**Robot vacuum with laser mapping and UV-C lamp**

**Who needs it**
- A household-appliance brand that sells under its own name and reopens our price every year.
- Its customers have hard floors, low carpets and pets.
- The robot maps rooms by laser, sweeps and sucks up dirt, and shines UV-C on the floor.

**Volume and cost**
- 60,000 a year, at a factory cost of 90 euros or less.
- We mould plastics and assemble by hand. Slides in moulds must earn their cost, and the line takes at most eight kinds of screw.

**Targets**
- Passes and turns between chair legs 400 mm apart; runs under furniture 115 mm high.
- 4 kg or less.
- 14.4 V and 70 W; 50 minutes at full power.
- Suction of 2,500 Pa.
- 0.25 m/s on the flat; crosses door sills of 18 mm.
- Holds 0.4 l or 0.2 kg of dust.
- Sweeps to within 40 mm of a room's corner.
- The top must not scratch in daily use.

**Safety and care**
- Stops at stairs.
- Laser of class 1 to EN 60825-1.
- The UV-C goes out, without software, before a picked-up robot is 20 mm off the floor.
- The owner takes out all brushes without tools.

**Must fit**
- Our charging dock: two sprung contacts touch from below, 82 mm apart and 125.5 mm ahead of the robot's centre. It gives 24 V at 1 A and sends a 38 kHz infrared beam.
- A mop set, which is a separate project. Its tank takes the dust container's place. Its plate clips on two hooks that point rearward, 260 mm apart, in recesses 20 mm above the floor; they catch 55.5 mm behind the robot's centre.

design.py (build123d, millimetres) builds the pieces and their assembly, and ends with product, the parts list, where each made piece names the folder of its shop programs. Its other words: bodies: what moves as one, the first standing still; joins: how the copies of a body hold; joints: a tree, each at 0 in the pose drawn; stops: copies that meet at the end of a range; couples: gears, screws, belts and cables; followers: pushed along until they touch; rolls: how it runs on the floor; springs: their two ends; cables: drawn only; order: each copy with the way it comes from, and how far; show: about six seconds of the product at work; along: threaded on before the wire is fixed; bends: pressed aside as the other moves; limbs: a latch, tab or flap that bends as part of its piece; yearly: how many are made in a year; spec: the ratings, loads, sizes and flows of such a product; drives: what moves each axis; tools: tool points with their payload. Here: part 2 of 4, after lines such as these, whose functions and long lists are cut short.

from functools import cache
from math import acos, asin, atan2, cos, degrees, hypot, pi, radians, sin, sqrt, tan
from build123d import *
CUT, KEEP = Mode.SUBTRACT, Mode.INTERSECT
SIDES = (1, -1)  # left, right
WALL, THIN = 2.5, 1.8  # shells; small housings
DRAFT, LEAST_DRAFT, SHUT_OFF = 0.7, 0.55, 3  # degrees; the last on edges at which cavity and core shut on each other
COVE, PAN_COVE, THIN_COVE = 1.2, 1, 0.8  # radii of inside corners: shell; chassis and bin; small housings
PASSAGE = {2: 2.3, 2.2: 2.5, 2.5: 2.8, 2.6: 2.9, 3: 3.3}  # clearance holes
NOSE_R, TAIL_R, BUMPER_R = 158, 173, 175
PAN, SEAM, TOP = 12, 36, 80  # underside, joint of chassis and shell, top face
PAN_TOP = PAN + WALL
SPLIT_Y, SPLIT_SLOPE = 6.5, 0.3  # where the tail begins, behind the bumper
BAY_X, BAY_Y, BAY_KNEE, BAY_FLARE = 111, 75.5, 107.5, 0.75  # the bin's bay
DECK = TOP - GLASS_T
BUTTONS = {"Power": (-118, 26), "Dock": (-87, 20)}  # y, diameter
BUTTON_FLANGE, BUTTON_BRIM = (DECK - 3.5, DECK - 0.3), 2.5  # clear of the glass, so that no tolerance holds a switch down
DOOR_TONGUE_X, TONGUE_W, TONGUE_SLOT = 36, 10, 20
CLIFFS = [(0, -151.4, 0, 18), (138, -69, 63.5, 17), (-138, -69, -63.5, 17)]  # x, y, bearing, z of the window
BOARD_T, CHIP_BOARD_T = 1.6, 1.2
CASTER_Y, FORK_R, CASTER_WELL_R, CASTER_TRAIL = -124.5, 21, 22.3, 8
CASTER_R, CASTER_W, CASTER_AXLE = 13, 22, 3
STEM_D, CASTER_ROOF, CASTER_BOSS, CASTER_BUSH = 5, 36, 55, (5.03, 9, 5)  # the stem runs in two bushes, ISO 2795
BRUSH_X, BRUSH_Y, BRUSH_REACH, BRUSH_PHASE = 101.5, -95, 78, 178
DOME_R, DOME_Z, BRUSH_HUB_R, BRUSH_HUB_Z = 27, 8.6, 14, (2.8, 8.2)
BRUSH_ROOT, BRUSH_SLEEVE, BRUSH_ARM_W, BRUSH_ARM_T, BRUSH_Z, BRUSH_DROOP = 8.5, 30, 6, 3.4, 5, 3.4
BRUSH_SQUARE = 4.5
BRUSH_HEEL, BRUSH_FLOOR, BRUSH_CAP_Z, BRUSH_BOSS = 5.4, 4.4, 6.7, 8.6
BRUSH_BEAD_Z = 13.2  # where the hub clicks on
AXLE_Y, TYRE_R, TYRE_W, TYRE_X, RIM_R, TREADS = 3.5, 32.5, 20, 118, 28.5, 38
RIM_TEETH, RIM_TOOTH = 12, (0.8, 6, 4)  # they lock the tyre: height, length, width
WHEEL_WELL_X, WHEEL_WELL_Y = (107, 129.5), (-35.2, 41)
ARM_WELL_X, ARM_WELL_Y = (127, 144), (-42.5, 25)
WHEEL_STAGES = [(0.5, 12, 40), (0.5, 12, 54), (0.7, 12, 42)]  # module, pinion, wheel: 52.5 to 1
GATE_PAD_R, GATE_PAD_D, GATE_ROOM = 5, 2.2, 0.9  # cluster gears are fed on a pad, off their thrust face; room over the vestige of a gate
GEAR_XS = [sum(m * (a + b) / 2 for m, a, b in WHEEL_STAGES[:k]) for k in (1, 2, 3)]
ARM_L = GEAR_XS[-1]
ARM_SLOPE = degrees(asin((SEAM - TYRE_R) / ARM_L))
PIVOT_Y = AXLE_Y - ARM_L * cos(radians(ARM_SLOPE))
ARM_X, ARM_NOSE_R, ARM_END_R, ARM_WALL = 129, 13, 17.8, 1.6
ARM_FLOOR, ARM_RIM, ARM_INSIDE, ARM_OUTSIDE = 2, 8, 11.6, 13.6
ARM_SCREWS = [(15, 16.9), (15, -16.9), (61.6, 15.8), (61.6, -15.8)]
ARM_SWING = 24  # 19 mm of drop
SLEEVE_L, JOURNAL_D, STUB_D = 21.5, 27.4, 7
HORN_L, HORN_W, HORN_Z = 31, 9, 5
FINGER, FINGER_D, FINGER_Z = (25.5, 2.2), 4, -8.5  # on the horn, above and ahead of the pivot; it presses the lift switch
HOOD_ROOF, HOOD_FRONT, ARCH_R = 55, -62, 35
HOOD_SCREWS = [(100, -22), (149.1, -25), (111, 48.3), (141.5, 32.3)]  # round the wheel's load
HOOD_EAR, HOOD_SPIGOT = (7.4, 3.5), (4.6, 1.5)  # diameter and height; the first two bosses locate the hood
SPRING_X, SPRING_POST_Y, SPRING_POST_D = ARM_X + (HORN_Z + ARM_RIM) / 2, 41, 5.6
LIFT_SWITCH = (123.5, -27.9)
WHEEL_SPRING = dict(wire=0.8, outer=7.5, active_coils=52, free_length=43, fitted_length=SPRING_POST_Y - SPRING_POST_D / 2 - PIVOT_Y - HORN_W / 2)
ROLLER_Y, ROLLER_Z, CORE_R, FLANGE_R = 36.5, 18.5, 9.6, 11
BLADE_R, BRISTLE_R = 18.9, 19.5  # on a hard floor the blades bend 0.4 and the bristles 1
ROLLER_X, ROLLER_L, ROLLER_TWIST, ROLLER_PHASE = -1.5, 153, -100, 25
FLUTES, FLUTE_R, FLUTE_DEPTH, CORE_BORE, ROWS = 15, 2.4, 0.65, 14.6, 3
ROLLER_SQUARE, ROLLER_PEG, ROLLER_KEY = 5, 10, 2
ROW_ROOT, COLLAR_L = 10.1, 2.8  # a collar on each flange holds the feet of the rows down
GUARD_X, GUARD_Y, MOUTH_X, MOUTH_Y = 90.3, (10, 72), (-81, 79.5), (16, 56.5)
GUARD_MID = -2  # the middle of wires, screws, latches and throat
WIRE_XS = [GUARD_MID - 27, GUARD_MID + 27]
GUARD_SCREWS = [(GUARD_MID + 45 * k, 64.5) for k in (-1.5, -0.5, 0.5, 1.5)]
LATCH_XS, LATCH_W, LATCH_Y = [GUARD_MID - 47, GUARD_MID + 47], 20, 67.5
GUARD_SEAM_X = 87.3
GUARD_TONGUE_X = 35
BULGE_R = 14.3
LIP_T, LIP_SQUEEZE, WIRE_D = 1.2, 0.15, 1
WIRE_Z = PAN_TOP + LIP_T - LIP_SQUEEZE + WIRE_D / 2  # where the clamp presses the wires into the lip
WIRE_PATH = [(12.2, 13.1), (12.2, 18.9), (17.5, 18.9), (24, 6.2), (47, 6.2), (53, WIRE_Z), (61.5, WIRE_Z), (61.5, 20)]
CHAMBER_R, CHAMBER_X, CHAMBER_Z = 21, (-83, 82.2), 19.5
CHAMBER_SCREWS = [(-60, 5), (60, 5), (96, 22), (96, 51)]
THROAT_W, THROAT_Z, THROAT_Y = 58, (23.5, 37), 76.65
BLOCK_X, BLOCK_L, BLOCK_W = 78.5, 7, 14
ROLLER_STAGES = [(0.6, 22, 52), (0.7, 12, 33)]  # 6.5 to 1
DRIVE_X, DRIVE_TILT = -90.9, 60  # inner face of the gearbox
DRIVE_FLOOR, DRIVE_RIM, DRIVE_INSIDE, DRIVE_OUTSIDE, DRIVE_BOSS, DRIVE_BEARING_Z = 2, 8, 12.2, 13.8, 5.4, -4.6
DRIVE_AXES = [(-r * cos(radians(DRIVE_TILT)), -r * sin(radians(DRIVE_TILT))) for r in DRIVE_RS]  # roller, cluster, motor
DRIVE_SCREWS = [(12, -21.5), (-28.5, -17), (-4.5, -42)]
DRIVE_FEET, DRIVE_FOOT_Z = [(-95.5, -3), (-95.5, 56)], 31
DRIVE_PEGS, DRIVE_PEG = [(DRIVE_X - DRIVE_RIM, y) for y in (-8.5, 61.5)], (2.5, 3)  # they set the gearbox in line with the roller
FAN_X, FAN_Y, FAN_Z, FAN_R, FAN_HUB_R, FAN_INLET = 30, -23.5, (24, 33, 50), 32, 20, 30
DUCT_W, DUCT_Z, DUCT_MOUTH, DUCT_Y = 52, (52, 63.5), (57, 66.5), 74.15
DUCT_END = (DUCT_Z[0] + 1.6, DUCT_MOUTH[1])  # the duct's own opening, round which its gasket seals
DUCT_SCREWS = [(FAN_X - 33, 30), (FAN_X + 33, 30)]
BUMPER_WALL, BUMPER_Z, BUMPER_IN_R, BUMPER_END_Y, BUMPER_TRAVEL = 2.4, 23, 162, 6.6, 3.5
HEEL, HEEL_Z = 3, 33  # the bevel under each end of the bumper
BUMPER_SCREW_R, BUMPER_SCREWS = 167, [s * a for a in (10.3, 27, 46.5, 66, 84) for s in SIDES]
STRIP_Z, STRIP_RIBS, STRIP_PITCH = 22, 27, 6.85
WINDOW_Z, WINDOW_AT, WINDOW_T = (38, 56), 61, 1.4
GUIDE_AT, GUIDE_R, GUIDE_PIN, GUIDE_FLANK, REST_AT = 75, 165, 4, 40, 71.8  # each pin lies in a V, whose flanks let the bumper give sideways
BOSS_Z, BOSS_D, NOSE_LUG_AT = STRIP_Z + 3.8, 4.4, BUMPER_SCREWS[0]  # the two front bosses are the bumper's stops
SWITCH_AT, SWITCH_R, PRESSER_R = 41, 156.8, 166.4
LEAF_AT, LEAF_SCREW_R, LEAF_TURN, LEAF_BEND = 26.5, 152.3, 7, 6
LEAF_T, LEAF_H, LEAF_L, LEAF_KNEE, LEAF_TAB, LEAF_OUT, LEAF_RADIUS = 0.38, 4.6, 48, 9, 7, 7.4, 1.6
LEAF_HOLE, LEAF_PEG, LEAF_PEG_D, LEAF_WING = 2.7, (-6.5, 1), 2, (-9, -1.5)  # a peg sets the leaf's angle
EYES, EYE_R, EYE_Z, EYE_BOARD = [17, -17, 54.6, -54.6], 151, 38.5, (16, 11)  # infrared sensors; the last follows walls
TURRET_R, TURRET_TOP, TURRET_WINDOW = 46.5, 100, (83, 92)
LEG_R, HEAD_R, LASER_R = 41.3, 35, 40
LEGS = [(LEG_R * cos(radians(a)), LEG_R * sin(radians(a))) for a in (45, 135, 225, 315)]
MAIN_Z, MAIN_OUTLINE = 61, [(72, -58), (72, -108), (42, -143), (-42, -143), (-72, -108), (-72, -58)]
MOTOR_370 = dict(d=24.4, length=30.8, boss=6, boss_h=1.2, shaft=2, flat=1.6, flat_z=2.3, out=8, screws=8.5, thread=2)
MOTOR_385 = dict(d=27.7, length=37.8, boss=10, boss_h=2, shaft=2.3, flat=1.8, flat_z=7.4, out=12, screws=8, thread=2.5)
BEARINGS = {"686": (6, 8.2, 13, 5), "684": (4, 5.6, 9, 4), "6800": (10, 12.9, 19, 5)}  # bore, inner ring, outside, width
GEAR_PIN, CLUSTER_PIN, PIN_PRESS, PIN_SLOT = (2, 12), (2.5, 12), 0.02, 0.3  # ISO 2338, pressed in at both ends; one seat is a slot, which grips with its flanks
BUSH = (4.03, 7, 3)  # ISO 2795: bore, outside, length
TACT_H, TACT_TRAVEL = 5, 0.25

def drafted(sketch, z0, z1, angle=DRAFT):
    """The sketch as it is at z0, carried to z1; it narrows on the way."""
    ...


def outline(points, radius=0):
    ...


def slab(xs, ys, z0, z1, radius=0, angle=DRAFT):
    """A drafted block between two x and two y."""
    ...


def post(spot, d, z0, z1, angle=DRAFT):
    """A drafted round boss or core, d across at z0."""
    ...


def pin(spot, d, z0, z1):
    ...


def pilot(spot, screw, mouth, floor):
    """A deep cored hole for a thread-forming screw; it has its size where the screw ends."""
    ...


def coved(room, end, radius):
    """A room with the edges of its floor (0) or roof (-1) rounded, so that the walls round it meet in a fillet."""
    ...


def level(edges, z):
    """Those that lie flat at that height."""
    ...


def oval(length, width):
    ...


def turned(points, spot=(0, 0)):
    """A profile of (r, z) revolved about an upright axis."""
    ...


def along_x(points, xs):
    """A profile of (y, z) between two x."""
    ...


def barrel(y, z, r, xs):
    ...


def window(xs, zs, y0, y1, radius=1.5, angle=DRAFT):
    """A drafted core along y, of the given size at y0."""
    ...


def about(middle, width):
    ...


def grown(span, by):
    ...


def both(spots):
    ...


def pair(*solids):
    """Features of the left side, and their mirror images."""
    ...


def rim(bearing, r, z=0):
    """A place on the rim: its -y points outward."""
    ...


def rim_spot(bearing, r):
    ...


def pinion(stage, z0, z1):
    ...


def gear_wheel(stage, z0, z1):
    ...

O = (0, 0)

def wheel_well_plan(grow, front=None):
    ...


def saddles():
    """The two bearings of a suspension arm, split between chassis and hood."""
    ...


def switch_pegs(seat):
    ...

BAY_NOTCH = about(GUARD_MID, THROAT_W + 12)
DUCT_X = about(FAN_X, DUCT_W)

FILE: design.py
def make_turret_cap():
    low = TURRET_WINDOW[1]
    with BuildPart() as cap:
        add(turned([(0, TURRET_TOP), (42, TURRET_TOP), (TURRET_R - 0.1, TURRET_TOP - 3), (TURRET_R, low), (TURRET_R - 2, low), (TURRET_R - 2.1, TURRET_TOP - 4.1), (41.4, TURRET_TOP - 2), (0, TURRET_TOP - 2)]))
        add([post(s, 5.4, DECK, TURRET_TOP - 1.6, -DRAFT) for s in LEGS])
        add([slab((LEG_R, TURRET_R - 1), about(0, 3), low, TURRET_TOP - 2.6, 0, -DRAFT).rotate(Axis.Z, degrees(atan2(y, x))) for x, y in LEGS])
        add([pilot(s, 2.6, DECK, TURRET_TOP - 2) for s in LEGS], mode=CUT)
    return cap.part


def button(d):
    """Its stem stands on the switch; its brim runs in the deck, and the glass keeps it in."""
    foot, (low, high), r = MAIN_Z + BOARD_T + TACT_H, BUTTON_FLANGE, d / 2
    brim = [(r + BUTTON_BRIM - 0.04, high), (r + BUTTON_BRIM, low), (r + BUTTON_BRIM - 1.3, low), (r + BUTTON_BRIM - 1.35, high - 1.4)]
    with BuildPart() as cap:
        add(turned([(0, TOP), (r - 0.6, TOP), (r - 0.08, TOP - 0.5), (r, high), *brim, (r - 1.4, high - 1.4), (r - 1.5, TOP - 1.8), (0, TOP - 1.8)]))
        add(post(O, 2.6, foot, TOP - 1, -DRAFT))
    return cap.part


def make_power_button():
    return button(BUTTONS["Power"][1])


def make_dock_button():
    return button(BUTTONS["Dock"][1])


# ---- Bumper ----


def front_half(back):
    """The bumper's share of the plan; its ends slant like the tail's."""
    y = BUMPER_END_Y - back
    side = [(200, -200), (200, y + SPLIT_SLOPE * (200 - BUMPER_R)), (150, y + SPLIT_SLOPE * (150 - BUMPER_R))]
    return outline(side + [(-x, y) for x, y in side[::-1]])


def bumper_cone(inset, z0, z1):
    return post(O, 2 * (BUMPER_R - inset - (z0 - BUMPER_Z) * tan(radians(DRAFT))), z0, z1)


@cache
def bumper_skin():
    with BuildPart() as skin:
        add(bumper_cone(0, BUMPER_Z, TOP))
        fillet(skin.edges().group_by(Axis.Z)[-1], 4)
        add(drafted(front_half(0), BUMPER_Z - 1, TOP + 1), mode=KEEP)
    return skin.part


def window_band(shrink, depth):
    """Its ends stand square to the wall."""
    x, y = rim_spot(WINDOW_AT - degrees(shrink / BUMPER_R), BUMPER_R + 20)
    fan = drafted(outline([O, (-x, y), (-x, -2 * BUMPER_R), (x, -2 * BUMPER_R), (x, y)]), BUMPER_Z, TOP, 0)
    band = window(about(0, 4 * BUMPER_R), grown(WINDOW_Z, -shrink), -BUMPER_R - 1, -60, 0, LEAST_DRAFT) & fan
    ends = band.edges().filter_by(lambda e: abs((e % 0).X * (e % 0).Y) > 0.1)
    return band.solid().fillet(2, ends) - bumper_cone(depth, BUMPER_Z, TOP)


def bumper_bore():
    """The room for the body; it sets the inner edges of the brim and the end walls."""
    return post(O, 2 * BUMPER_IN_R, TOP, BUMPER_Z - 1, -SHUT_OFF)


def heel_bevel(reach):
    """What is bevelled off under each end, reach along the end and behind it."""
    bevel = along_x([(-HEEL, BUMPER_Z), (2 * reach, BUMPER_Z), (2 * reach, HEEL_Z), (-0.3, HEEL_Z)], about(0, 2 * reach))
    return pair(bevel.moved(Location((BUMPER_R, BUMPER_END_Y, 0), degrees(atan2(SPLIT_SLOPE, 1)))))


def make_bumper():
    seat, high, guides = BOSS_Z, TOP - 1.2, both([rim_spot(GUIDE_AT, GUIDE_R)])
    with BuildPart() as room:
        add(bumper_cone(BUMPER_WALL, BUMPER_Z - 1, TOP - BUMPER_WALL))
        fillet(room.edges().group_by(Axis.Z)[-1], 4 - BUMPER_WALL)
        add(drafted(front_half(THIN), BUMPER_Z - 2, TOP), mode=KEEP)
    with BuildPart() as inside:
        add([post(rim_spot(a, BUMPER_SCREW_R), BOSS_D, seat, high, -LEAST_DRAFT) for a in BUMPER_SCREWS])
        add([slab(about(0, 1), (-173, -BUMPER_SCREW_R), seat, high - 0.9, 0, -LEAST_DRAFT).rotate(Axis.Z, a) for a in BUMPER_SCREWS])
        add([slab(about(0, 1.4), (-173, -GUIDE_R), SEAM + 0.1, high - 0.9, 0, -LEAST_DRAFT).rotate(Axis.Z, s * a) for s in SIDES for a in (GUIDE_AT, REST_AT)])
        add([post(s, GUIDE_PIN, SEAM, z, angle) for s in guides for z, angle in ((high, -LEAST_DRAFT), (SEAM - 3, LEAST_DRAFT))])
        presser = [slab(about(0, w), ys, SEAM + 0.1, high - 0.9, 0, -LEAST_DRAFT).rotate(Axis.Z, SWITCH_AT) for w, ys in ((9, (-PRESSER_R - 1.2, -PRESSER_R)), (1.2, (-173, -PRESSER_R - 0.5)))]
        add(pair(*presser))  # wide, since they slide across their plungers
        add([slab(about(0, 1.2), (-173, -BUMPER_IN_R - 1.2), SEAM + 1, high - 0.9, 0, -LEAST_DRAFT).rotate(Axis.Z, a) for a in EYES])  # these shade each receiver from the window's glare
        add(bumper_skin(), mode=KEEP)
    with BuildPart() as bumper:
        add(bumper_skin())
        add([room.part, bumper_cone(BUMPER_WALL, BUMPER_Z - 1, HEEL_Z), bumper_bore()], mode=CUT)
        add(heel_bevel(8), mode=CUT)
        add(inside.part)
        add([window_band(0, WINDOW_T), window_band(2, BUMPER_WALL)], mode=CUT)  # rebate and opening
        add([pilot(rim_spot(a, BUMPER_SCREW_R), 2.2, seat, seat + 12) for a in BUMPER_SCREWS], mode=CUT)
        add([post(s, 1.9, SEAM - 3, SEAM + 8, LEAST_DRAFT) for s in guides], mode=CUT)
    return bumper.part


def make_bumper_window():
    with BuildPart() as pane:
        add(window_band(0.1, WINDOW_T - 0.02))
        add(bumper_cone(-0.2, BUMPER_Z, TOP), mode=KEEP)
    return pane.part


def make_bumper_strip():
    top, out = STRIP_Z + 2, BUMPER_R - BUMPER_WALL - 0.2
    spots = [rim_spot(a, BUMPER_SCREW_R) for a in BUMPER_SCREWS]
    with BuildPart() as strip:
        add(turned([(BUMPER_IN_R, top), (BUMPER_IN_R, STRIP_Z - 0.8), (BUMPER_IN_R + 1.6, STRIP_Z - 0.8), (BUMPER_IN_R + 2, STRIP_Z), (out - 0.8, STRIP_Z), (out, STRIP_Z + 0.8), (out, top)]))
        add(drafted(front_half(HEEL), 10, 40, 0), mode=KEEP)
        ribs = [STRIP_PITCH * (k - STRIP_RIBS // 2) for k in range(STRIP_RIBS)]
        add([slab(about(0, 1), (-171.4, -166.4), STRIP_Z + 1, STRIP_Z - 0.7, 0, 0).rotate(Axis.Z, a) for a in ribs if abs(a) < 88] + pair(slab(about(0, 1), (-171.4, -166.4), STRIP_Z + 1, STRIP_Z - 0.7, 0, 0).rotate(Axis.Z, ribs[-1] - 0.6)))
        add([pin(s, 7.6, top - 1, BOSS_Z) for s in spots])
        add([slab(about(0, 1.8), (-169.5, -163.5), SEAM - WALL - 0.2, top - 1, 0, -DRAFT).rotate(Axis.Z, s * a) for s in SIDES for a in (SWITCH_AT - 1, REST_AT)])  # under the chassis lugs
        add([pin(s, 5, STRIP_Z - 2, top) for s in spots] + [pin(s, PASSAGE[2.2], STRIP_Z, 30) for s in spots], mode=CUT)
        add(pair(drafted(oval(36, 12), 10, 30, 0).moved(rim(CLIFFS[1][2], BUMPER_IN_R - 5.2))), mode=CUT)  # clears the cliff sensors
    return strip.part

def make_left_bumper_leaf():
    """The tab lies on z = 0 with its hole at the origin; the blade hangs from it and runs along -x."""
    r, t, half = LEAF_RADIUS, LEAF_T, LEAF_TAB / 2
    with BuildPart() as leaf:
        add([slab((-half, half), (r - LEAF_OUT, half), 0, t, 0, 0), slab((LEAF_WING[0], 0), (LEAF_WING[1], half), 0, t, 0, 0)])
        with BuildSketch(Plane.YZ.offset(-half)):
            with BuildLine():
                inner, outer = CenterArc((r - LEAF_OUT, -r), r, 90, 90), CenterArc((r - LEAF_OUT, -r), r + t, 90, 90)
                Polyline(inner @ 1, (-LEAF_OUT, -r - 1), (-LEAF_OUT - t, -r - 1), outer @ 1)
                Line(inner @ 0, outer @ 0)
            make_face()
        extrude(amount=LEAF_TAB)
        with BuildSketch(Plane.XY.offset(-r - 1)):
            with BuildLine():
                centre = (-LEAF_KNEE, -LEAF_OUT - t - r)
                inner, outer = CenterArc(centre, r, 90, LEAF_BEND), CenterArc(centre, r + t, 90, LEAF_BEND)
                on = (inner % 1) * (LEAF_L - LEAF_KNEE)
                Polyline(inner @ 1, inner @ 1 + on, outer @ 1 + on, outer @ 1)
                Polyline(inner @ 0, (half, -LEAF_OUT - t), (half, -LEAF_OUT), outer @ 0)
            make_face()
        extrude(amount=-LEAF_H)
        add([pin(O, LEAF_HOLE, -1, 1), pin(LEAF_PEG, LEAF_PEG_D + 0.1, -1, 1)], mode=CUT)
    return leaf.part


def mirrored(part, plane):
    with BuildPart() as other:
        add(mirror(part, about=plane, mode=Mode.PRIVATE))
    return other.part


def make_right_bumper_leaf():
    return mirrored(make_left_bumper_leaf(), Plane.YZ)


# ---- Wheel modules ----


def arm_plan(inset):
    r0, r1 = ARM_NOSE_R - inset, ARM_END_R - inset
    a = asin((r1 - r0) / ARM_L)
    nose, end = (-r0 * sin(a), r0 * cos(a)), (ARM_L - r1 * sin(a), r1 * cos(a))
    with BuildSketch() as sketch:
        with BuildLine():
            Line(nose, end)
            ThreePointArc(end, (ARM_L + r1, 0), (end[0], -end[1]))
            Line((end[0], -end[1]), (nose[0], -nose[1]))
            ThreePointArc((nose[0], -nose[1]), (-r0, 0), nose)
        make_face()
    return sketch.sketch


def ear(spot, toward, z0, z1, d=5.4):
    """A screw lug, tied to the wall that lies toward the other point."""
    turn = degrees(atan2(toward[1] - spot[1], toward[0] - spot[0]))
    return drafted(oval(d + 3, d), z0, z1).moved(Location((*spot, 0), turn) * Pos(1.5, 0))


def arm_ears(z0, z1):
    return [ear((x, y), (min(x + 1, ARM_L), 0), z0, z1) for x, y in ARM_SCREWS]


def bearing_seat(name, z, mouth):
    """The bearing goes in from the side of the gears and stops on a lip at z, so that it can't work out."""
    r = BEARINGS[name][2] / 2
    return turned([(0, z - 2), (r - 1, z - 2), (r - 1, z), (r - 0.03, z), (r - 0.03, z + 2.9), (r + 0.06, mouth - 0.4), (r + 0.4, mouth), (0, mouth)])


def d_bore(motor):
    """A pinion's hole, for the flat on the motor's shaft."""
    return pin(O, motor["shaft"] - 0.04, 0, 15) - slab((motor["flat"] - motor["shaft"] / 2 - 0.02, 3), (-2, 2), -1, 16, 0, 0)


GEAR_PINS, AXLE = [(x, 0) for x in GEAR_XS[:2]], (ARM_L, 0)
PIN_Z, WHEEL_BEARING_Z, BUSH_Z = 0.9, -BEARINGS["686"][3], 10.5


@cache
def make_left_arm():
    with BuildPart() as arm:
        add([drafted(arm_plan(0), ARM_RIM, 0), *arm_ears(ARM_RIM, 0)])
        add(turned([(0, ARM_RIM), (14.7, ARM_RIM), (14.3, -SLEEVE_L), (JOURNAL_D / 2, -SLEEVE_L), (JOURNAL_D / 2 - 0.04, -SLEEVE_L - 2.9), (JOURNAL_D / 2 - 0.3, -SLEEVE_L - 4), (0, -SLEEVE_L - 4)]))  # motor sleeve and pivot
        add(post(AXLE, 17, 0.5, WHEEL_BEARING_Z - 1))
        fillet(level(arm.edges(Select.NEW), 0), THIN_COVE)
        horn = Rot(0, 0, 90 + ARM_SLOPE)
        add(drafted(oval(HORN_L + 4 - 6, HORN_W), ARM_RIM, HORN_Z, 0).moved(horn * Pos((HORN_L + 4 + 6) / 2, 0)))  # the spring pulls here
        add(post(FINGER, FINGER_D, FINGER_Z, HORN_Z + 1, -LEAST_DRAFT).moved(horn))
        add([coved(drafted(arm_plan(ARM_WALL), ARM_RIM, ARM_FLOOR), 0, THIN_COVE), coved(post(O, MOTOR_370["d"] + 0.2, 0, -SLEEVE_L - 5, -DRAFT), -1, THIN_COVE)], mode=CUT)
        add([pin(s, 5, ARM_FLOOR - 0.5, ARM_FLOOR + 0.4) for s in GEAR_PINS])
        add([pin(O, MOTOR_370["boss"] + 0.1, -1, 3), *[pin((0, s * MOTOR_370["screws"]), PASSAGE[2], -1, 3) for s in SIDES]], mode=CUT)
        add(bearing_seat("686", WHEEL_BEARING_Z, ARM_FLOOR).moved(Pos(*AXLE)), mode=CUT)
        add([*[pin(s, GEAR_PIN[0] - PIN_PRESS, PIN_Z, 4) for s in GEAR_PINS], *[pilot(s, 2.2, ARM_RIM, -1) for s in ARM_SCREWS], pin((HORN_L, 0), 2.4, 0, 10).moved(horn)], mode=CUT)
    return arm.part


def make_right_arm():
    return mirrored(make_left_arm(), Plane.XZ)


ARM_EAR_Z, CLUSTER_TOP = ARM_RIM + 2, 11


def make_arm_cover():
    with BuildPart() as cover:
        add([drafted(arm_plan(0), ARM_RIM, ARM_OUTSIDE), *arm_ears(ARM_RIM, ARM_EAR_Z)])
        chamfer(cover.edges().group_by(Axis.Z)[-1], 0.8)
        add(turned([(0, ARM_INSIDE), (5, ARM_INSIDE), (5, 14.7), (STUB_D / 2, 14.7), (STUB_D / 2, 16.5), (STUB_D / 2 - 0.3, 16.8), (0, 16.8)]))  # outer pivot
        add(pin(AXLE, 10, ARM_INSIDE, ARM_OUTSIDE + 0.8))
        add(drafted(arm_plan(ARM_WALL), ARM_RIM, ARM_INSIDE), mode=CUT)
        add(post(O, 7, ARM_INSIDE + 0.5, 7))  # keeps the pinion in mesh
        add([post(O, 4.1, 7, 15.3), pin(GEAR_PINS[1], 2 * GATE_PAD_R + GATE_PAD_D + 1, CLUSTER_TOP, CLUSTER_TOP + GATE_ROOM)], mode=CUT)
        add([pin(s, 5, ARM_INSIDE + 0.5, ARM_INSIDE - 0.4) for s in GEAR_PINS])
        add(pin(AXLE, BUSH[1] + 2.4, ARM_INSIDE + 0.5, BUSH_Z + 0.2))
        seat, floor = GEAR_PIN[0] - PIN_PRESS, PIN_Z + GEAR_PIN[1]
        add(drafted(oval(seat + PIN_SLOT, seat), ARM_RIM, floor, 0).moved(Pos(*GEAR_PINS[0])), mode=CUT)  # the second pin locates the cover, and the first, in a slot, only clocks it
        add([pin(GEAR_PINS[1], seat, ARM_RIM, floor), pin(AXLE, BUSH[1] - 0.04, ARM_RIM, BUSH_Z + BUSH[2]), *[pin(s, PASSAGE[2.2], 0, 20) for s in ARM_SCREWS]], mode=CUT)
    return cover.part


LAYER = ARM_FLOOR + 0.6  # where the gears begin


def make_wheel_pinion():
    with BuildPart() as gear:
        add(pinion(WHEEL_STAGES[0], MOTOR_370["flat_z"], 6.6))
        add(d_bore(MOTOR_370), mode=CUT)
    return gear.part


def make_first_cluster():
    with BuildPart() as gear:
        add([gear_wheel(WHEEL_STAGES[0], LAYER, 5.6), pinion(WHEEL_STAGES[1], 5.6, CLUSTER_TOP)])
        add(pin(O, 2.1, 0, 12), mode=CUT)
    return gear.part


def make_second_cluster():
    with BuildPart() as gear:
        add([pinion(WHEEL_STAGES[2], LAYER, 7.8), gear_wheel(WHEEL_STAGES[1], 7.8, CLUSTER_TOP)])
        add([pin(O, 2.1, 0, 12), pin(O, 22, 9.8, 12) - pin(O, 6, 9, 13)], mode=CUT)
        add(pin((GATE_PAD_R, 0), GATE_PAD_D, 9, CLUSTER_TOP))
    return gear.part


def make_wheel_gear():
    with BuildPart() as gear:
        add(gear_wheel(WHEEL_STAGES[2], LAYER, 7.2))
        add([pin(O, 6.4, 0, 12), *[pin(O, 23, a, b) - pin(O, 11, 0, 12) for a, b in ((0, 3.7), (6.1, 12))]], mode=CUT)
    return gear.part


HUB_Z = TYRE_X - ARM_X - TYRE_W / 2  # the hub's inner face, in the arm's coordinates
WHEEL_SHAFT = [(5, HUB_Z + 2), (6.005, HUB_Z + 13), (6.5, 0), (8.5, 7.2), (4, 8.8), (0, ARM_OUTSIDE - 0.4)]  # each diameter, and where it begins


def stepped(steps, lead=0.3):
    """The half section of a stepped shaft."""
    points = [p for (d, z0), (_, z1) in zip(steps, steps[1:]) for p in ((d / 2, z0), (d / 2, z1))]
    (r0, z0), (r1, z1) = points[0], points[-1]
    return [(0, z0), (r0 - lead, z0), (r0, z0 + lead), *points[1:-1], (r1, z1 - lead), (r1 - lead, z1), (0, z1)]


def make_wheel_shaft():
    with BuildPart() as shaft:
        add(turned(stepped(WHEEL_SHAFT)))
    return shaft.part


HUB_CROWN = HUB_Z + (TYRE_W + RIM_TOOTH[2]) / 2  # the rim is widest here


def rim_teeth(top):
    high, length, width = RIM_TOOTH
    return [slab((RIM_R - 1, RIM_R + high), about(0, length), top, top - width).rotate(Axis.Z, 360 * k / RIM_TEETH) for k in range(RIM_TEETH)]


def make_wheel_hub():
    top = HUB_Z + TYRE_W
    with BuildPart() as hub:
        add(turned([(0, HUB_Z), (RIM_R - 0.8, HUB_Z), (RIM_R - 0.1, HUB_Z + 0.7), (RIM_R + 0.05, HUB_CROWN), (RIM_R - 0.05, top), (RIM_R - 1.85, top), (RIM_R - 2.1, HUB_Z + 2), (4.9, HUB_Z + 2), (4.75, WHEEL_SHAFT[1][1]), (0, WHEEL_SHAFT[1][1])]))
        add([slab((4, RIM_R - 1), about(0, 1.3), HUB_Z + 1, HUB_Z + 11).rotate(Axis.Z, 60 * k) for k in range(6)])  # spokes
        add(rim_teeth(HUB_CROWN))
        add(turned([(0, HUB_Z + 1.7), (2.45, HUB_Z + 1.7), (2.45, HUB_Z + 9.5), (2.75, HUB_Z + 9.8), (2.85, WHEEL_SHAFT[1][1]), (0, WHEEL_SHAFT[1][1])]), mode=CUT)
    return hub.part


def make_tyre():
    half, depth, width = TYRE_W / 2, 1.8, 1.7
    line = [(-2.2, -half - 0.5), (1.6, -4.4), (-1.4, -3.8), (1.8, 0), (-1.4, 3.8), (1.6, 4.4), (-2.2, half + 0.5)]
    groove = outline([(u - width / 2, v) for u, v in line] + [(u + width / 2, v) for u, v in line[::-1]])
    with BuildPart() as tyre:
        add(turned([(RIM_R - 0.3, -half), (TYRE_R - 1.3, -half), (TYRE_R - 0.35, 1.6 - half), (TYRE_R, -4), (TYRE_R, 4), (TYRE_R - 0.35, half - 1.6), (TYRE_R - 1.3, half), (RIM_R - 0.3, half)]))
        cutter = Solid.extrude(Plane.YZ.offset(TYRE_R - depth) * groove.face(), (3, 0, 0))
        add([cutter.rotate(Axis.Z, 360 * k / TREADS) for k in range(TREADS)], mode=CUT)
        add(rim_teeth(RIM_TOOTH[2] / 2), mode=CUT)
    return tyre.part


@cache
def hood_skin():
    with BuildPart() as skin:
        add(drafted(wheel_well_plan(THIN, HOOD_FRONT), SEAM, HOOD_ROOF + 2))
        add(slab((103.6, 108), (HOOD_FRONT + 0.5, PIVOT_Y + 17), SEAM, HOOD_ROOF - 1))
    return skin.part


def hood_corner():
    """It is left open for the horn."""
    return slab((SPRING_X - 1.9, 160), (-80, PIVOT_Y - 6.5), SEAM - 1, TOP, 0, -SHUT_OFF)


@cache
def make_left_hood():
    xs, top, (ear_d, ear_t), (spigot, deep) = WHEEL_WELL_X, HOOD_ROOF + 2, HOOD_EAR, HOOD_SPIGOT
    stop_y, finger_y = PIVOT_Y + (HORN_W / 2 + (top - SEAM) * sin(radians(ARM_SWING))) / cos(radians(ARM_SWING)), PIVOT_Y - FINGER[1]
    with BuildPart() as hood:
        add(hood_skin())
        add(barrel(AXLE_Y, TYRE_R, ARCH_R + THIN, (100, 140)) & slab(grown(xs, THIN - 0.3), (-50, 50), HOOD_ROOF + 1, TOP))
        add([ear(s, w, SEAM, SEAM + ear_t, ear_d) for s, w in zip(HOOD_SCREWS, [(TYRE_X, y) for _, y in HOOD_SCREWS[:2]] + [(x, 0) for x, _ in HOOD_SCREWS[2:]])])
        add([post((SPRING_X, SPRING_POST_Y), SPRING_POST_D, SEAM + HORN_L, SEAM, -LEAST_DRAFT), slab((xs[1], SPRING_X), about(SPRING_POST_Y - 1, THIN), SEAM, top - 0.5)])
        gusset = along_x([(ARM_WELL_Y[1], SEAM), (SPRING_POST_Y, SEAM), (SPRING_POST_Y, top + 5.5), (ARM_WELL_Y[1], top - 0.5)], about(SPRING_X, 4))
        add(gusset & slab(about(SPRING_X, 1.9), (0, 60), SEAM, TOP, 0, LEAST_DRAFT))
        add(coved(drafted(wheel_well_plan(0, HOOD_FRONT + THIN), SEAM - 1, HOOD_ROOF), -1, THIN_COVE - 0.1), mode=CUT)
        arch_room = (barrel(AXLE_Y, TYRE_R, ARCH_R, (100, 140)) & slab(grown(xs, -0.3), (-50, 50), HOOD_ROOF - 2, TOP)).solid()
        add(arch_room.fillet(THIN_COVE, arch_room.edges().filter_by(GeomType.LINE, reverse=True)), mode=CUT)
        add(slab((ARM_X + 3, ARM_WELL_X[1] + 0.5), about(AXLE_Y, 1.6), TYRE_R + ARM_END_R, HOOD_ROOF + 1, 0, -DRAFT))  # the arm's upper stop
        add(switch_pegs(Pos(*LIFT_SWITCH, top)))
        add([slab(about(SPRING_X, 4), (-80, stop_y), HOOD_ROOF - 0.5, HOOD_ROOF + 3, 0, 0), hood_corner()], mode=CUT)  # the slot's end is the lower stop
        add(slab((ARM_X + FINGER_Z - 0.7, SPRING_X), about(finger_y, FINGER_D + 1.2), HOOD_ROOF - 0.5, HOOD_ROOF + 3, 0, 0), mode=CUT)  # lets the finger through
        add([*saddles(), *[pin(s, PASSAGE[3], 30, SEAM + ear_t) for s in HOOD_SCREWS]], mode=CUT)
        add([pin(HOOD_SCREWS[0], spigot + 0.15, SEAM, SEAM + deep + 0.2), drafted(oval(spigot + 0.6, spigot + 0.15), SEAM, SEAM + deep + 0.2, 0).moved(Pos(*HOOD_SCREWS[1]))], mode=CUT)
        add([pilot((SPRING_X, SPRING_POST_Y), 2.6, SEAM + HORN_L, HOOD_ROOF + 1.4), post((SPRING_X, SPRING_POST_Y), 3, SEAM, HOOD_ROOF + 0.2, LEAST_DRAFT)], mode=CUT)
    return hood.part


def make_right_hood():
    return mirrored(make_left_hood(), Plane.YZ)


def coil(spring):
    with BuildPart() as tube:
        add(pin(O, spring["outer"], 0, spring["fitted_length"]))
        add(pin(O, spring["outer"] - 2 * spring["wire"], 0, spring["fitted_length"]), mode=CUT)
    return tube.part


def make_wheel_spring():
    return coil(WHEEL_SPRING)


# ---- Caster: on its own axis, the floor at z = 0 ----

FORK_ROOF, FORK_TOP, SEAT_END = 2 * CASTER_R + 1, CASTER_ROOF - 1.3, CASTER_W / 2 + 5
STEM = [(STEM_D, FORK_ROOF + 0.2), (8.5, FORK_TOP), (STEM_D, CASTER_ROOF - 0.05), (0, CASTER_BOSS + 3)]
AXLE_SNAP, FORK_SLIT, FORK_SLIT_TOP = 0.12, 1.8, 25  # how far each lip of a seat overlaps the axle; the slit above it
STEM_PLAY = 0.5  # under the clip; the collar carries the weight
CLIP_Z, CLIP_D, CLIP_T = CASTER_BOSS + STEM_PLAY, 4, 0.7  # DIN 6799


def fork_pocket(grow):
    w, front = CASTER_W / 2 + 0.5 + grow, CASTER_TRAIL - CASTER_R - 1.2 - grow
    with BuildSketch() as sketch:
        with BuildLine():
            Polyline((w, front + 3.4), (w, 30), (-w, 30), (-w, front + 3.4))
            ThreePointArc((-w, front + 3.4), (0, front), (w, front + 3.4))
        make_face()
    return sketch.sketch


def fork_bowl(inset, top):
    r, z = FORK_R - inset, 7.5 + inset
    with BuildSketch(Plane.XZ) as half:
        with BuildLine():
            Polyline((r - 0.2, 16), (r, top), (0, top), (0, z), (9, z))
            TangentArc((9, z), (r - 0.2, 16), tangent=(1, 0))
        make_face()
    return Solid.revolve(half.sketch.face(), 360, Axis.Z)


def fork_slit():
    """Above the axle, so that the cheeks of each seat spring apart."""
    return slab(about(0, 2 * SEAT_END), about(CASTER_TRAIL, FORK_SLIT), CASTER_R, FORK_SLIT_TOP, 0, SHUT_OFF)


def make_caster_fork():
    top, out = FORK_ROOF + 2, SEAT_END
    with BuildPart() as fork:
        add(fork_bowl(0, top))
        add(fork_bowl(THIN, top + 1), mode=CUT)
        add([block & fork_bowl(THIN / 2, top) for block in (drafted(fork_pocket(THIN), 5, top), slab(about(0, 2 * out + 3), about(CASTER_TRAIL, 6.6), 5, CASTER_R + 3.2),
                                                              slab(about(0, 2 * out + 4.6), about(CASTER_TRAIL, 15.6), 5, CASTER_R - 0.8, 4.8))])
        add(slab(about(0, 2 * out + 1), about(CASTER_TRAIL, 12), 5, CASTER_R - 2.6, 3), mode=CUT)  # scoops, to prise the axle out
        add(post(O, 9.4, top - 1, FORK_TOP))
        add([drafted(fork_pocket(0), 5, FORK_ROOF), pin(O, STEM_D - 0.1, 20, 40)], mode=CUT)
        add(fork_slit(), mode=CUT)
        throat = CASTER_AXLE / 2 - AXLE_SNAP  # the axle snaps past it
        add([barrel(CASTER_TRAIL, CASTER_R, CASTER_AXLE / 2 + 0.01, (-out, out)),
             along_x([(CASTER_TRAIL + s * w, z) for s, rows in ((1, 1), (-1, -1)) for w, z in [(2.4, 5), (throat, CASTER_R - 1.4), (throat, CASTER_R)][::rows]], (-out, out))], mode=CUT)
    return fork.part


def make_caster_roller():
    half, end = CASTER_W / 2, CASTER_R - 2.6
    with BuildPart() as roller:
        with BuildSketch(Plane.XZ):
            with BuildLine():
                for s in SIDES:
                    TangentArc((CASTER_R, 0), (end, s * half), tangent=(0, s))
                    Polyline((end, s * half), (end - 1.6, s * half), (end - 1.75, s * 1.2), (3.4, s * 1.2), (3.25, s * half), (CASTER_AXLE / 2 + 0.2, s * half), (CASTER_AXLE / 2 + 0.07, 0))
            make_face()
        revolve(axis=Axis.Z)
    return roller.part


def make_caster_stem():
    with BuildPart() as stem:
        add(turned(stepped(STEM)))
        add(pin(O, 9, CLIP_Z, CLIP_Z + CLIP_T + 0.05) - pin(O, CLIP_D, 0, 60), mode=CUT)
    return stem.part


# ---- Side brushes: on their own axis, one arm along +x ----


def brush_root(grow):
    """The hammer head by which an arm sits in the hub."""
    w = BRUSH_ARM_W / 2 + grow
    side = [(BRUSH_ROOT - grow, w + 1.2), (BRUSH_ROOT + 2.4 + grow, w + 1.2), (BRUSH_ROOT + 2.4 + grow, w), (BRUSH_SLEEVE, w - 0.3)]
    return [(x, -y) for x, y in side] + side[::-1]


def brush_arm_place(k):
    return Rot(0, 0, 120 * k) * Pos(BRUSH_ROOT, 0, BRUSH_Z) * Rot(0, BRUSH_DROOP, 0) * Pos(-BRUSH_ROOT, 0)


def brush_heel(grow):
    return outline([(BRUSH_HEEL - grow, -2.6 - grow), (BRUSH_ROOT + 0.5, -2.6 - grow), (BRUSH_ROOT + 0.5, 2.6 + grow), (BRUSH_HEEL - grow, 2.6 + grow)])


def make_brush_hub():
    low, top, half, z = BRUSH_HUB_Z[0], BRUSH_CAP_Z, BRUSH_SQUARE / 2 + 0.05, BRUSH_BEAD_Z
    with BuildPart() as hub:
        add(turned([(0, low), (BRUSH_HUB_R - 4, low), (BRUSH_HUB_R - 1.2, low + 0.7), (BRUSH_HUB_R - 0.05, low + 2.2), (BRUSH_HUB_R, top), (0, top)]))
        add(pin(O, BRUSH_BOSS, top, BRUSH_HUB_Z[1]))
        pockets = [drafted(outline(brush_root(-0.15)), top, 0, -LEAST_DRAFT), drafted(brush_heel(0.1), BRUSH_FLOOR, top, 0)]  # each arm's heel bears on a floor
        cores = [(pin(O, 24.4, low + 1.8, top) - pin(O, BRUSH_BOSS + 1, low, top)) & drafted(outline([(3.4, 5.9), (9.5, 5.9), (16, 5.9), (-2.9, 16.8), (0.4, 11.2)]), top + 1, low, 0)]
        add([p.rotate(Axis.Z, 120 * k) for p in pockets + cores for k in range(3)], mode=CUT)
        add([slab((-half, half), (-half, half), 0, 20, 0, 0), slab(about(0, 6.2), about(0, 6.2), 0, low + 0.8, 0, 0)], mode=CUT)
        finger = along_x([(half, BRUSH_HUB_Z[1]), (half, z - 0.6), (half - 0.38, z), (half, z + 0.7), (half + 1.1, z + 0.7), (half + 1.2, BRUSH_HUB_Z[1])], about(0, 4.2))
        add([finger, finger.rotate(Axis.Z, 180)])  # their beads click into the neck of the shaft
    return hub.part


def make_brush_cap():
    """Welded on over the arms; the floor levers each of them against a pad at its rim."""
    pad_z = BRUSH_CAP_Z - (BRUSH_HUB_R - 1 - BRUSH_ROOT) * tan(radians(BRUSH_DROOP))
    with BuildPart() as cap:
        add(pin(O, 2 * BRUSH_HUB_R, BRUSH_CAP_Z, BRUSH_HUB_Z[1]))
        add([slab((BRUSH_HUB_R - 1.2, BRUSH_HUB_R - 0.3), about(0, BRUSH_ARM_W - 1), pad_z, BRUSH_CAP_Z, 0, 0).rotate(Axis.Z, 120 * k) for k in range(3)])
        add(pin(O, BRUSH_BOSS + 0.1, 0, 10), mode=CUT)
    return cap.part


@cache
def make_brush_tuft():
    start, neck, w = BRUSH_SLEEVE - 10, BRUSH_SLEEVE + 12, 1.7
    ends = [(k - 3) * 1.6 for k in range(7)]
    comb = [p for k, y in enumerate(ends) for p in [(BRUSH_REACH - 0.3 * abs(k - 3), y - 0.5), (BRUSH_REACH - 0.3 * abs(k - 3), y + 0.5), (neck + 6, (k - 2.5) * 0.72)]][:-1]
    with BuildPart() as tuft:
        add(drafted(outline([(start, -w), (BRUSH_SLEEVE + 2, -w), *comb, (BRUSH_SLEEVE + 2, w), (start, w)]), -0.8, 0.8, 0))
    return tuft.part


def make_brush_arm():
    with BuildPart() as arm:
        add([drafted(outline(brush_root(0)), 0, s * BRUSH_ARM_T / 2) for s in SIDES])
        add(drafted(brush_heel(0), BRUSH_FLOOR - BRUSH_Z, BRUSH_ARM_T / 2 - 0.2, 0))
        add(make_brush_tuft(), mode=CUT)
    return arm.part


# ---- Roller: its own z is its axis ----

HALF_L = ROLLER_L / 2
FLUTE_AT = CORE_R + FLUTE_R - FLUTE_DEPTH


def twisted(sketch, longer=0):
    """The section wound along the core; it lies as drawn at mid length."""
    length = ROLLER_L + 2 * longer
    turn = ROLLER_TWIST * length / ROLLER_L
    return Solid.extrude_linear_with_rotation(sketch.face().moved(Location((0, 0, -length / 2), -turn / 2)), (0, 0, -length / 2), (0, 0, length), turn)


KEY_TURN = 90 - DRIVE_TILT  # of the keys, from straight down


def make_roller_core():
    with BuildSketch() as section:
        Circle(CORE_R)
        with PolarLocations(FLUTE_AT, FLUTES):
            Circle(FLUTE_R, mode=CUT)
    with BuildPart() as core:
        add(twisted(section.sketch))
        for s in SIDES:  # two keys in each bore take the torque
            keys = pair(slab((CORE_BORE / 2 - 1.3, CORE_R), about(0, ROLLER_KEY), s * HALF_L, 0, 0, -LEAST_DRAFT))
            add((post(O, CORE_BORE, s * HALF_L, s, LEAST_DRAFT) - keys).rotate(Axis.Z, KEY_TURN - ROLLER_PHASE), mode=CUT)
    return core.part


def roller_row(root, tip, reach):
    """A blade or bristle row on a foot that lies in a flute."""
    with BuildSketch() as section:
        with Locations((FLUTE_AT, 0)):
            Circle(FLUTE_R - 0.04)
        add(outline([(0, -5), (ROW_ROOT - 0.25, -5), (ROW_ROOT - 0.25, 5), (0, 5)]), mode=KEEP)
        add(outline([(CORE_R, -root / 2), (reach, -tip / 2), (reach, tip / 2), (CORE_R, root / 2)]))
    return twisted(section.sketch, -0.2)


def ring_cuts(rows, r):
    return [turned([(r, z - w / 2), (30, z - w / 2), (30, z + w / 2), (r, z + w / 2)]) for z, w in rows]


WIRE_GAPS, ROW_ENDS = [(x - ROLLER_X, 3.4) for x in WIRE_XS], [(s * HALF_L, 2 * COLLAR_L + 0.4) for s in SIDES]


def make_roller_blade():
    with BuildPart() as blade:
        add(roller_row(1.8, 1.1, BLADE_R))
        add(ring_cuts(WIRE_GAPS, CORE_R + 1.1) + ring_cuts(ROW_ENDS, ROW_ROOT + 0.05), mode=CUT)
    return blade.part


def make_bristle_strip():
    slits = [(3 * k, 0.7) for k in range(-23, 24) if all(abs(3 * k - z) > 2.9 for z, _ in WIRE_GAPS)]
    with BuildPart() as strip:
        add(roller_row(2.2, 3, BLADE_R - 0.05))
        add(ring_cuts(WIRE_GAPS + slits, CORE_R + 1.1) + ring_cuts(ROW_ENDS, ROW_ROOT + 0.05), mode=CUT)
    return strip.part


def end_plug():
    """A hair flange on z = 0 to 2; below it a collar, and a plug that is pressed into the core, slit for its keys."""
    r, slits = CORE_BORE / 2 + 0.045, pair(slab((5, 9), about(0, ROLLER_KEY + 0.2), 0, -10, 0, -DRAFT))
    return turned([(0, 2), (FLANGE_R - 0.4, 2), (FLANGE_R, 1.6), (FLANGE_R, 0), (FLANGE_R, -COLLAR_L), (ROW_ROOT + 0.1, -COLLAR_L), (ROW_ROOT + 0.1, 0), (r, 0), (r - 0.085, -8.6), (r - 0.5, -9), (r - 1.7, -9), (r - 1.8, 0), (0, 0)]) - slits


def make_roller_drive_end():
    with BuildPart() as end:
        add([end_plug(), post(O, 8.6, 1, 2 + ROLLER_PEG - 5)])
        add(slab(about(0, ROLLER_SQUARE), about(0, ROLLER_SQUARE), 2, 2 + ROLLER_PEG, 0, LEAST_DRAFT))
        chamfer(end.edges().group_by(Axis.Z)[-1], 0.5)
        add([post(O, 5, -1, ROLLER_PEG - 4.5), post(O, 2, 0, ROLLER_PEG + 0.5)], mode=CUT)
    return end.part


def make_roller_idle_end():
    with BuildPart() as end:
        add([end_plug(), post(O, 7.4, 1, -9), pin(O, 6, 1, 3.2)])
        add(turned([(0, -7.6), (1.955, -7.6), (1.955, -4.7), (2, 0), (2.2, 0.3), (2.25, 3.2), (0, 3.2)]), mode=CUT)
    return end.part


IDLE_BEARING_X = BLOCK_X + 0.1


def make_bearing_block():
    bore = BEARINGS["684"][2] / 2 - 0.045
    with BuildPart() as block:
        add(slab(about(0, BLOCK_W), about(0, BLOCK_W), 0, BLOCK_L, 3, LEAST_DRAFT))
        add(turned([(0, 0), (bore + 0.3, 0), (bore, 0.3), (bore, 4.1), (3.6, 4.1), (3.6, BLOCK_L - 1.4), (0, BLOCK_L - 1.4)]), mode=CUT)  # seat of a 684 bearing
    return block.part


# ---- Roller gearbox: its own z runs outboard from DRIVE_X, its y down ----

DRIVE_OUTER = [BULGE_R, 18.2, 14.6]  # round roller, cluster and motor


def drive_plan(inset):
    with BuildSketch() as sketch:
        for spot, r in zip(DRIVE_AXES, DRIVE_OUTER):
            with Locations(spot):
                Circle(r - inset)
    return sketch.sketch


def drive_ears(z0, z1):
    return [ear(s, min(DRIVE_AXES[1:], key=lambda a: hypot(a[0] - s[0], a[1] - s[1])), z0, z1) for s in DRIVE_SCREWS]


ACROSS_DRIVE = (sin(radians(DRIVE_TILT)), -cos(radians(DRIVE_TILT)))
ROLLER_MOTOR_SCREWS = [tuple(a + s * MOTOR_385["screws"] * u for a, u in zip(DRIVE_AXES[2], ACROSS_DRIVE)) for s in SIDES]


def make_roller_gearbox():
    foot = ROLLER_Z - DRIVE_FOOT_Z
    with BuildPart() as case:
        add([drafted(drive_plan(0), DRIVE_RIM, 0), *drive_ears(DRIVE_RIM, 0), post(O, 23, 1, -DRIVE_BOSS)])
        add(slab((DRIVE_FEET[0][1] - ROLLER_Y - 4, DRIVE_FEET[1][1] - ROLLER_Y + 4), (foot - WALL, foot), DRIVE_RIM, 0, 0, LEAST_DRAFT))  # feet
        for _, y in DRIVE_PEGS:
            add([slab(about(y - ROLLER_Y, DRIVE_PEG[0] + 1.6), (foot - WALL, foot), DRIVE_RIM, z, 0, LEAST_DRAFT) for z in (0, DRIVE_RIM + 2.1)])
            add(Solid.make_cone(DRIVE_PEG[0] / 2, DRIVE_PEG[0] / 2 - 0.1, DRIVE_PEG[1] + 0.5, Plane((y - ROLLER_Y, foot - 0.5, DRIVE_RIM), z_dir=(0, 1, 0))))
        add(drafted(drive_plan(ARM_WALL), DRIVE_RIM, DRIVE_FLOOR), mode=CUT)
        add(pin(DRIVE_AXES[1], 6, DRIVE_FLOOR + 0.4, -1.4))
        add(bearing_seat("6800", DRIVE_BEARING_Z, DRIVE_FLOOR), mode=CUT)
        add([pin(DRIVE_AXES[2], MOTOR_385["boss"] + 0.1, -1, 3), *[pin(s, PASSAGE[2.5], -1, 3) for s in ROLLER_MOTOR_SCREWS]], mode=CUT)
        add([pin(DRIVE_AXES[1], CLUSTER_PIN[0] - PIN_PRESS, 0, DRIVE_RIM), *[pilot(s, 2.2, DRIVE_RIM, -1) for s in DRIVE_SCREWS]], mode=CUT)
        add([slab(about(y - ROLLER_Y, 2.7), grown((foot - WALL, foot), 0.5), DRIVE_X - x - 1.4, DRIVE_RIM + 1, 0, -DRAFT) for x, y in DRIVE_FEET], mode=CUT)  # open slots need no slide
    return case.part


def make_roller_gearbox_cover():
    with BuildPart() as cover:
        add([drafted(drive_plan(0), DRIVE_RIM, DRIVE_OUTSIDE), *drive_ears(DRIVE_RIM, DRIVE_RIM + 2)])
        add(drafted(drive_plan(ARM_WALL), DRIVE_RIM, DRIVE_INSIDE), mode=CUT)
        add(pin(DRIVE_AXES[1], 6, DRIVE_INSIDE + 0.5, DRIVE_INSIDE - 1.1))
        add([pin(DRIVE_AXES[1], CLUSTER_PIN[0] - PIN_PRESS, DRIVE_RIM, CLUSTER_PIN[1]), pin(DRIVE_AXES[2], 4, DRIVE_RIM, DRIVE_INSIDE + 0.4), *[pin(s, PASSAGE[2.2], 0, 20) for s in DRIVE_SCREWS]], mode=CUT)
    return cover.part


def make_roller_pinion():
    with BuildPart() as gear:
        add(pinion(ROLLER_STAGES[0], MOTOR_385["flat_z"], 11.3))
        add(d_bore(MOTOR_385), mode=CUT)
    return gear.part


def make_roller_cluster():
    with BuildPart() as gear:
        add([pinion(ROLLER_STAGES[1], LAYER, 7.6), gear_wheel(ROLLER_STAGES[0], 7.6, 10.9)])
        add([pin(O, 2.6, 0, 12), pin(O, 26, 9.7, 12) - pin(O, 6.6, 9, 13)], mode=CUT)
        add(pin((GATE_PAD_R, 0), GATE_PAD_D, 9, 10.9))
    return gear.part


def make_roller_gear():
    shoulder = DRIVE_BEARING_Z + BEARINGS["6800"][3]
    with BuildPart() as gear:
        add([gear_wheel(ROLLER_STAGES[1], LAYER, 6.9), turned([(0, LAYER), (6.3, LAYER), (6.3, shoulder), (5.02, shoulder), (5.02, 0.3 - DRIVE_BOSS), (4.7, -DRIVE_BOSS), (0, -DRIVE_BOSS)])])
        add([slab(about(0, ROLLER_SQUARE + 0.2), about(0, ROLLER_SQUARE + 0.2), -DRIVE_BOSS, -0.4, 0, 0), post(O, 7, 8, 1), pin(O, 17, 5.2, 8)], mode=CUT)
    return gear.part


# ---- Guard and brush chamber ----

GUARD_RIB = CHAMBER_Z - 0.05

LIP_TOP = PAN_TOP + LIP_T
LIP_PROFILE = [(61.5, PAN_TOP), (MOUTH_Y[1], PAN_TOP), (MOUTH_Y[1] - 2.9, 0.6), (MOUTH_Y[1] - 3.9, 0.8), (MOUTH_Y[1] - 0.7, LIP_TOP), (61.5, LIP_TOP)]
LIP_X = grown(MOUTH_X, -0.3)
CLAMP_TOP = 21
BLOCK_END = BLOCK_X + BLOCK_L


def latch(x, filled=False):
    """A hairpin spring whose barb lies on the chassis, just behind the guard."""
    y, back, top = LATCH_Y, GUARD_Y[1], 28
    outside = [(y - 1.2, PAN_TOP - 1), (y - 1, top - 1), (y, top), (back - 1.2, top), (back - 0.2, top - 1), (back - 0.05, PAN_TOP + 3), (back + 1.05, PAN_TOP + 0.5), (back + 1.05, PAN_TOP), (back, PAN_TOP), (back - 0.05, PAN - 0.6)]
    inside = [(back - 1.2, PAN - 0.6), (back - 1.4, top - 1.3), (y + 0.2, top - 1.3), (y, PAN_TOP - 1)]
    spring = along_x(outside + ([(y - 1.2, PAN - 0.6)] if filled else inside), about(x, LATCH_W + 2))
    return spring & slab(about(x, LATCH_W), (60, 80), PAN - 1, top + 1)


def make_guard():
    end_xs = [(-GUARD_X, MOUTH_X[0]), (MOUTH_X[1], GUARD_SEAM_X)]
    with BuildPart() as guard:
        add(slab(about(0, 2 * GUARD_X), GUARD_Y, PAN_TOP, PAN, 2, 0))
        add(along_x([(MOUTH_Y[1] - 0.3, PAN + 1), (MOUTH_Y[1] - 0.3, PAN - 1.2), (60.5, PAN - 1.2), (62, PAN), (62, PAN + 1)], (-GUARD_X + 0.1, GUARD_SEAM_X - 0.4)))
        add([barrel(ROLLER_Y, ROLLER_Z, BULGE_R, (-100, 100)) & slab(xs, (15, 58), PAN + 1, 0) for xs in end_xs])
        add(slab(grown(CHAMBER_X, 2), (MOUTH_Y[0] - 2.4, MOUTH_Y[1] - 1), PAN + 1, GUARD_RIB, 1))  # closes on the chamber
        add(slab((CHAMBER_X[1], BLOCK_END + 1.8), about(ROLLER_Y, BLOCK_W + 6), PAN + 1, GUARD_RIB))
        add([slab(MOUTH_X, MOUTH_Y, PAN_TOP, 0, 0, -LEAST_DRAFT), slab(grown(CHAMBER_X, -0.1), (MOUTH_Y[0], 60), PAN_TOP, 25, 0, -DRAFT)], mode=CUT)
        add(barrel(ROLLER_Y, ROLLER_Z, BULGE_R - 2, (-100, 0)), mode=CUT)
        add(barrel(ROLLER_Y, ROLLER_Z, BULGE_R - 2, (0, 100)) & slab((0, CHAMBER_X[1] - 0.1), GUARD_Y, PAN_TOP, 0), mode=CUT)
        add(slab((70, BLOCK_END + 0.1), about(ROLLER_Y, BLOCK_W + 0.1), ROLLER_Z - BLOCK_W / 2 - 0.02, 25, 0, -LEAST_DRAFT), mode=CUT)
        add(slab((70, BLOCK_END + 0.1), (ROLLER_Y - BLOCK_W / 2 - 1.15, ROLLER_Y), 15, 25, 0, -DRAFT), mode=CUT)  # lead-in for the bearing block
        add(slab((CHAMBER_X[1] + 1.5, BLOCK_END), about(ROLLER_Y, BLOCK_W - 2), 7.6, 15, 0, -DRAFT), mode=CUT)
        add([slab(about(x, LATCH_W + 6), (LATCH_Y, 80), 5, 20, 0, 0) for x in LATCH_XS], mode=CUT)
        add([latch(x) for x in LATCH_XS])
        add(pair(slab(about(GUARD_TONGUE_X, TONGUE_W), (GUARD_Y[0] - 2.6, GUARD_Y[0] + 2.2), PAN_TOP, PAN_TOP + 1.8, 0, 0)))
        (hook_y, hook_z), bridge = WIRE_PATH[0], WIRE_PATH[1][1] - WIRE_D / 2  # each wire is hooked into a boss, and the chamber shuts its slot
        add([pin((x, hook_y), 3.6, PAN_TOP - 1, PAN_TOP + WALL) for x in WIRE_XS])
        add([pin((x, hook_y), WIRE_D + 0.05, hook_z, GUARD_RIB) for x in WIRE_XS] + [slab(about(x, WIRE_D + 0.1), (hook_y, MOUTH_Y[0] + 1), bridge, 25, 0, 0) for x in WIRE_XS], mode=CUT)
        add(slab((GUARD_SEAM_X, GUARD_SEAM_X + 0.5), (ROLLER_Y - BULGE_R, GUARD_Y[1]), 5, PAN + 0.4, 0, 0), mode=CUT)
        add([pin(s, PASSAGE[2.2], 5, 20) for s in GUARD_SCREWS] + [pin(s, 4.8, 5, PAN + 1.1) for s in GUARD_SCREWS], mode=CUT)
    return guard.part


def make_scraper_lip():
    with BuildPart() as lip:
        add(along_x(LIP_PROFILE, LIP_X))
    return lip.part


def make_lip_clamp():
    y0, y1 = MOUTH_Y[1] + 0.5, LATCH_Y - 1.6
    with BuildPart() as clamp:
        add(slab(grown(CHAMBER_X, -1), (y0, y1), LIP_TOP - LIP_SQUEEZE, LIP_TOP + 2, 0, 0))
        add(slab(grown(CHAMBER_X, -1.1), about(ROLLER_Y + CHAMBER_R + 1, 1.8), LIP_TOP + 1, GUARD_RIB, 0, 0))
        add([post(s, 5.2, LIP_TOP + WIRE_D, z) for s in GUARD_SCREWS for z in (PAN_TOP, CLAMP_TOP)])
        add([pilot(s, 2.2, PAN_TOP, CLAMP_TOP) for s in GUARD_SCREWS], mode=CUT)
        hook = WIRE_PATH[-1][0]
        add([slab(about(x, WIRE_D + 0.1), (y, hook + 0.6), PAN_TOP, z, 0, 0) for x in WIRE_XS for y, z in ((50, WIRE_Z + WIRE_D / 2), (hook - 1.8, CLAMP_TOP))], mode=CUT)  # a groove for each wire, and a slot for its hook
    return clamp.part


WIRE_BEND_R = 1.5


def make_guard_wire():
    with BuildPart() as wire:
        with BuildLine(Plane.YZ) as path:
            FilletPolyline(*WIRE_PATH, radius=WIRE_BEND_R)
        with BuildSketch(Plane((0, *WIRE_PATH[0]), z_dir=(0, 0, 1))):
            Circle(WIRE_D / 2)
        sweep(path=path.line)
    return wire.part


THROAT_X = about(GUARD_MID, THROAT_W)


def arch(grow, xs, z0=CHAMBER_Z):
    """The chamber's vault, with draft on its ends."""
    return barrel(ROLLER_Y, CHAMBER_Z - 0.5, CHAMBER_R + grow, (-100, 100)) & slab(xs, (0, 70), z0, 50)


@cache
def chamber_skin():
    with BuildPart() as skin:
        add(arch(2, grown(CHAMBER_X, 2)))
        add(slab((70, GUARD_X + 2), about(ROLLER_Y, BLOCK_W + 4), CHAMBER_Z, ROLLER_Z + BLOCK_W / 2 + 2))
        add(slab(grown(THROAT_X, 2.2), (ROLLER_Y, THROAT_Y - 1), CHAMBER_Z, THROAT_Z[1] + 2.2))
        add(slab(BAY_NOTCH, (THROAT_Y - 2.4, THROAT_Y), CHAMBER_Z, THROAT_Z[1] + 4.2, 0, LEAST_DRAFT))
    return skin.part


def throat_core():
    return window(THROAT_X, THROAT_Z, BAY_Y + 1.5, ROLLER_Y + 4)


def make_brush_chamber():
    with BuildPart() as chamber:
        add(chamber_skin())
        add([slab(about(x, 7), (y - 3.5, 16), CHAMBER_Z, CHAMBER_Z + WALL, 2, 0) for x, y in CHAMBER_SCREWS[:2]])
        add([slab((CHAMBER_X[1], x + 3.5), about(y, 7), CHAMBER_Z, CHAMBER_Z + WALL, 2, 0) for x, y in CHAMBER_SCREWS[2:]])
        add([post(s, 5.6, DUCT_Z[0], 36, -DRAFT) for s in DUCT_SCREWS])
        add([arch(0, CHAMBER_X, CHAMBER_Z - 1), throat_core()], mode=CUT)
        add(slab(THROAT_X, (ROLLER_Y + CHAMBER_R + 2, THROAT_Y - 2.4), CHAMBER_Z - 1, THROAT_Z[0] - 2), mode=CUT)
        add([barrel(ROLLER_Y, ROLLER_Z, 11.7, (-90, -80)), slab((70, GUARD_X + 0.2), about(ROLLER_Y, BLOCK_W + 0.3), ROLLER_Z - 1, ROLLER_Z + BLOCK_W / 2 + 0.02, 0, LEAST_DRAFT)], mode=CUT)
        add([pin(s, PASSAGE[2.6], 10, 23) for s in CHAMBER_SCREWS] + [pilot(s, 2.6, DUCT_Z[0], 41.5) for s in DUCT_SCREWS], mode=CUT)
    return chamber.part


DUCT_NOSE, DUCT_KNEE = FAN_Y - FAN_INLET / 2 - 4, 52


def duct_core():
    """The air's way through the duct; it widens toward the mouth, where its core is drawn."""
    floor, roof, end = DUCT_END[0], DUCT_Z[1] - 1.6, DUCT_Y + 0.6
    profile = [(DUCT_NOSE + 1.6, floor + 1.2), (end, floor), (end, DUCT_MOUTH[1]), (DUCT_KNEE, roof), (DUCT_NOSE + 1.6, roof - 0.95)]
    sides = outline([(DUCT_X[0] + 1.15, DUCT_NOSE), (DUCT_X[1] - 1.15, DUCT_NOSE), (DUCT_X[1], end + 1), (DUCT_X[0], end + 1)])
    core = (along_x(profile, grown(DUCT_X, 5)) & drafted(sides, 40, TOP, 0)).solid()
    return core.fillet(THIN_COVE, core.edges().filter_by(lambda e: e.center().Y < DUCT_Y and abs(e.center().Y - DUCT_KNEE) > 1))
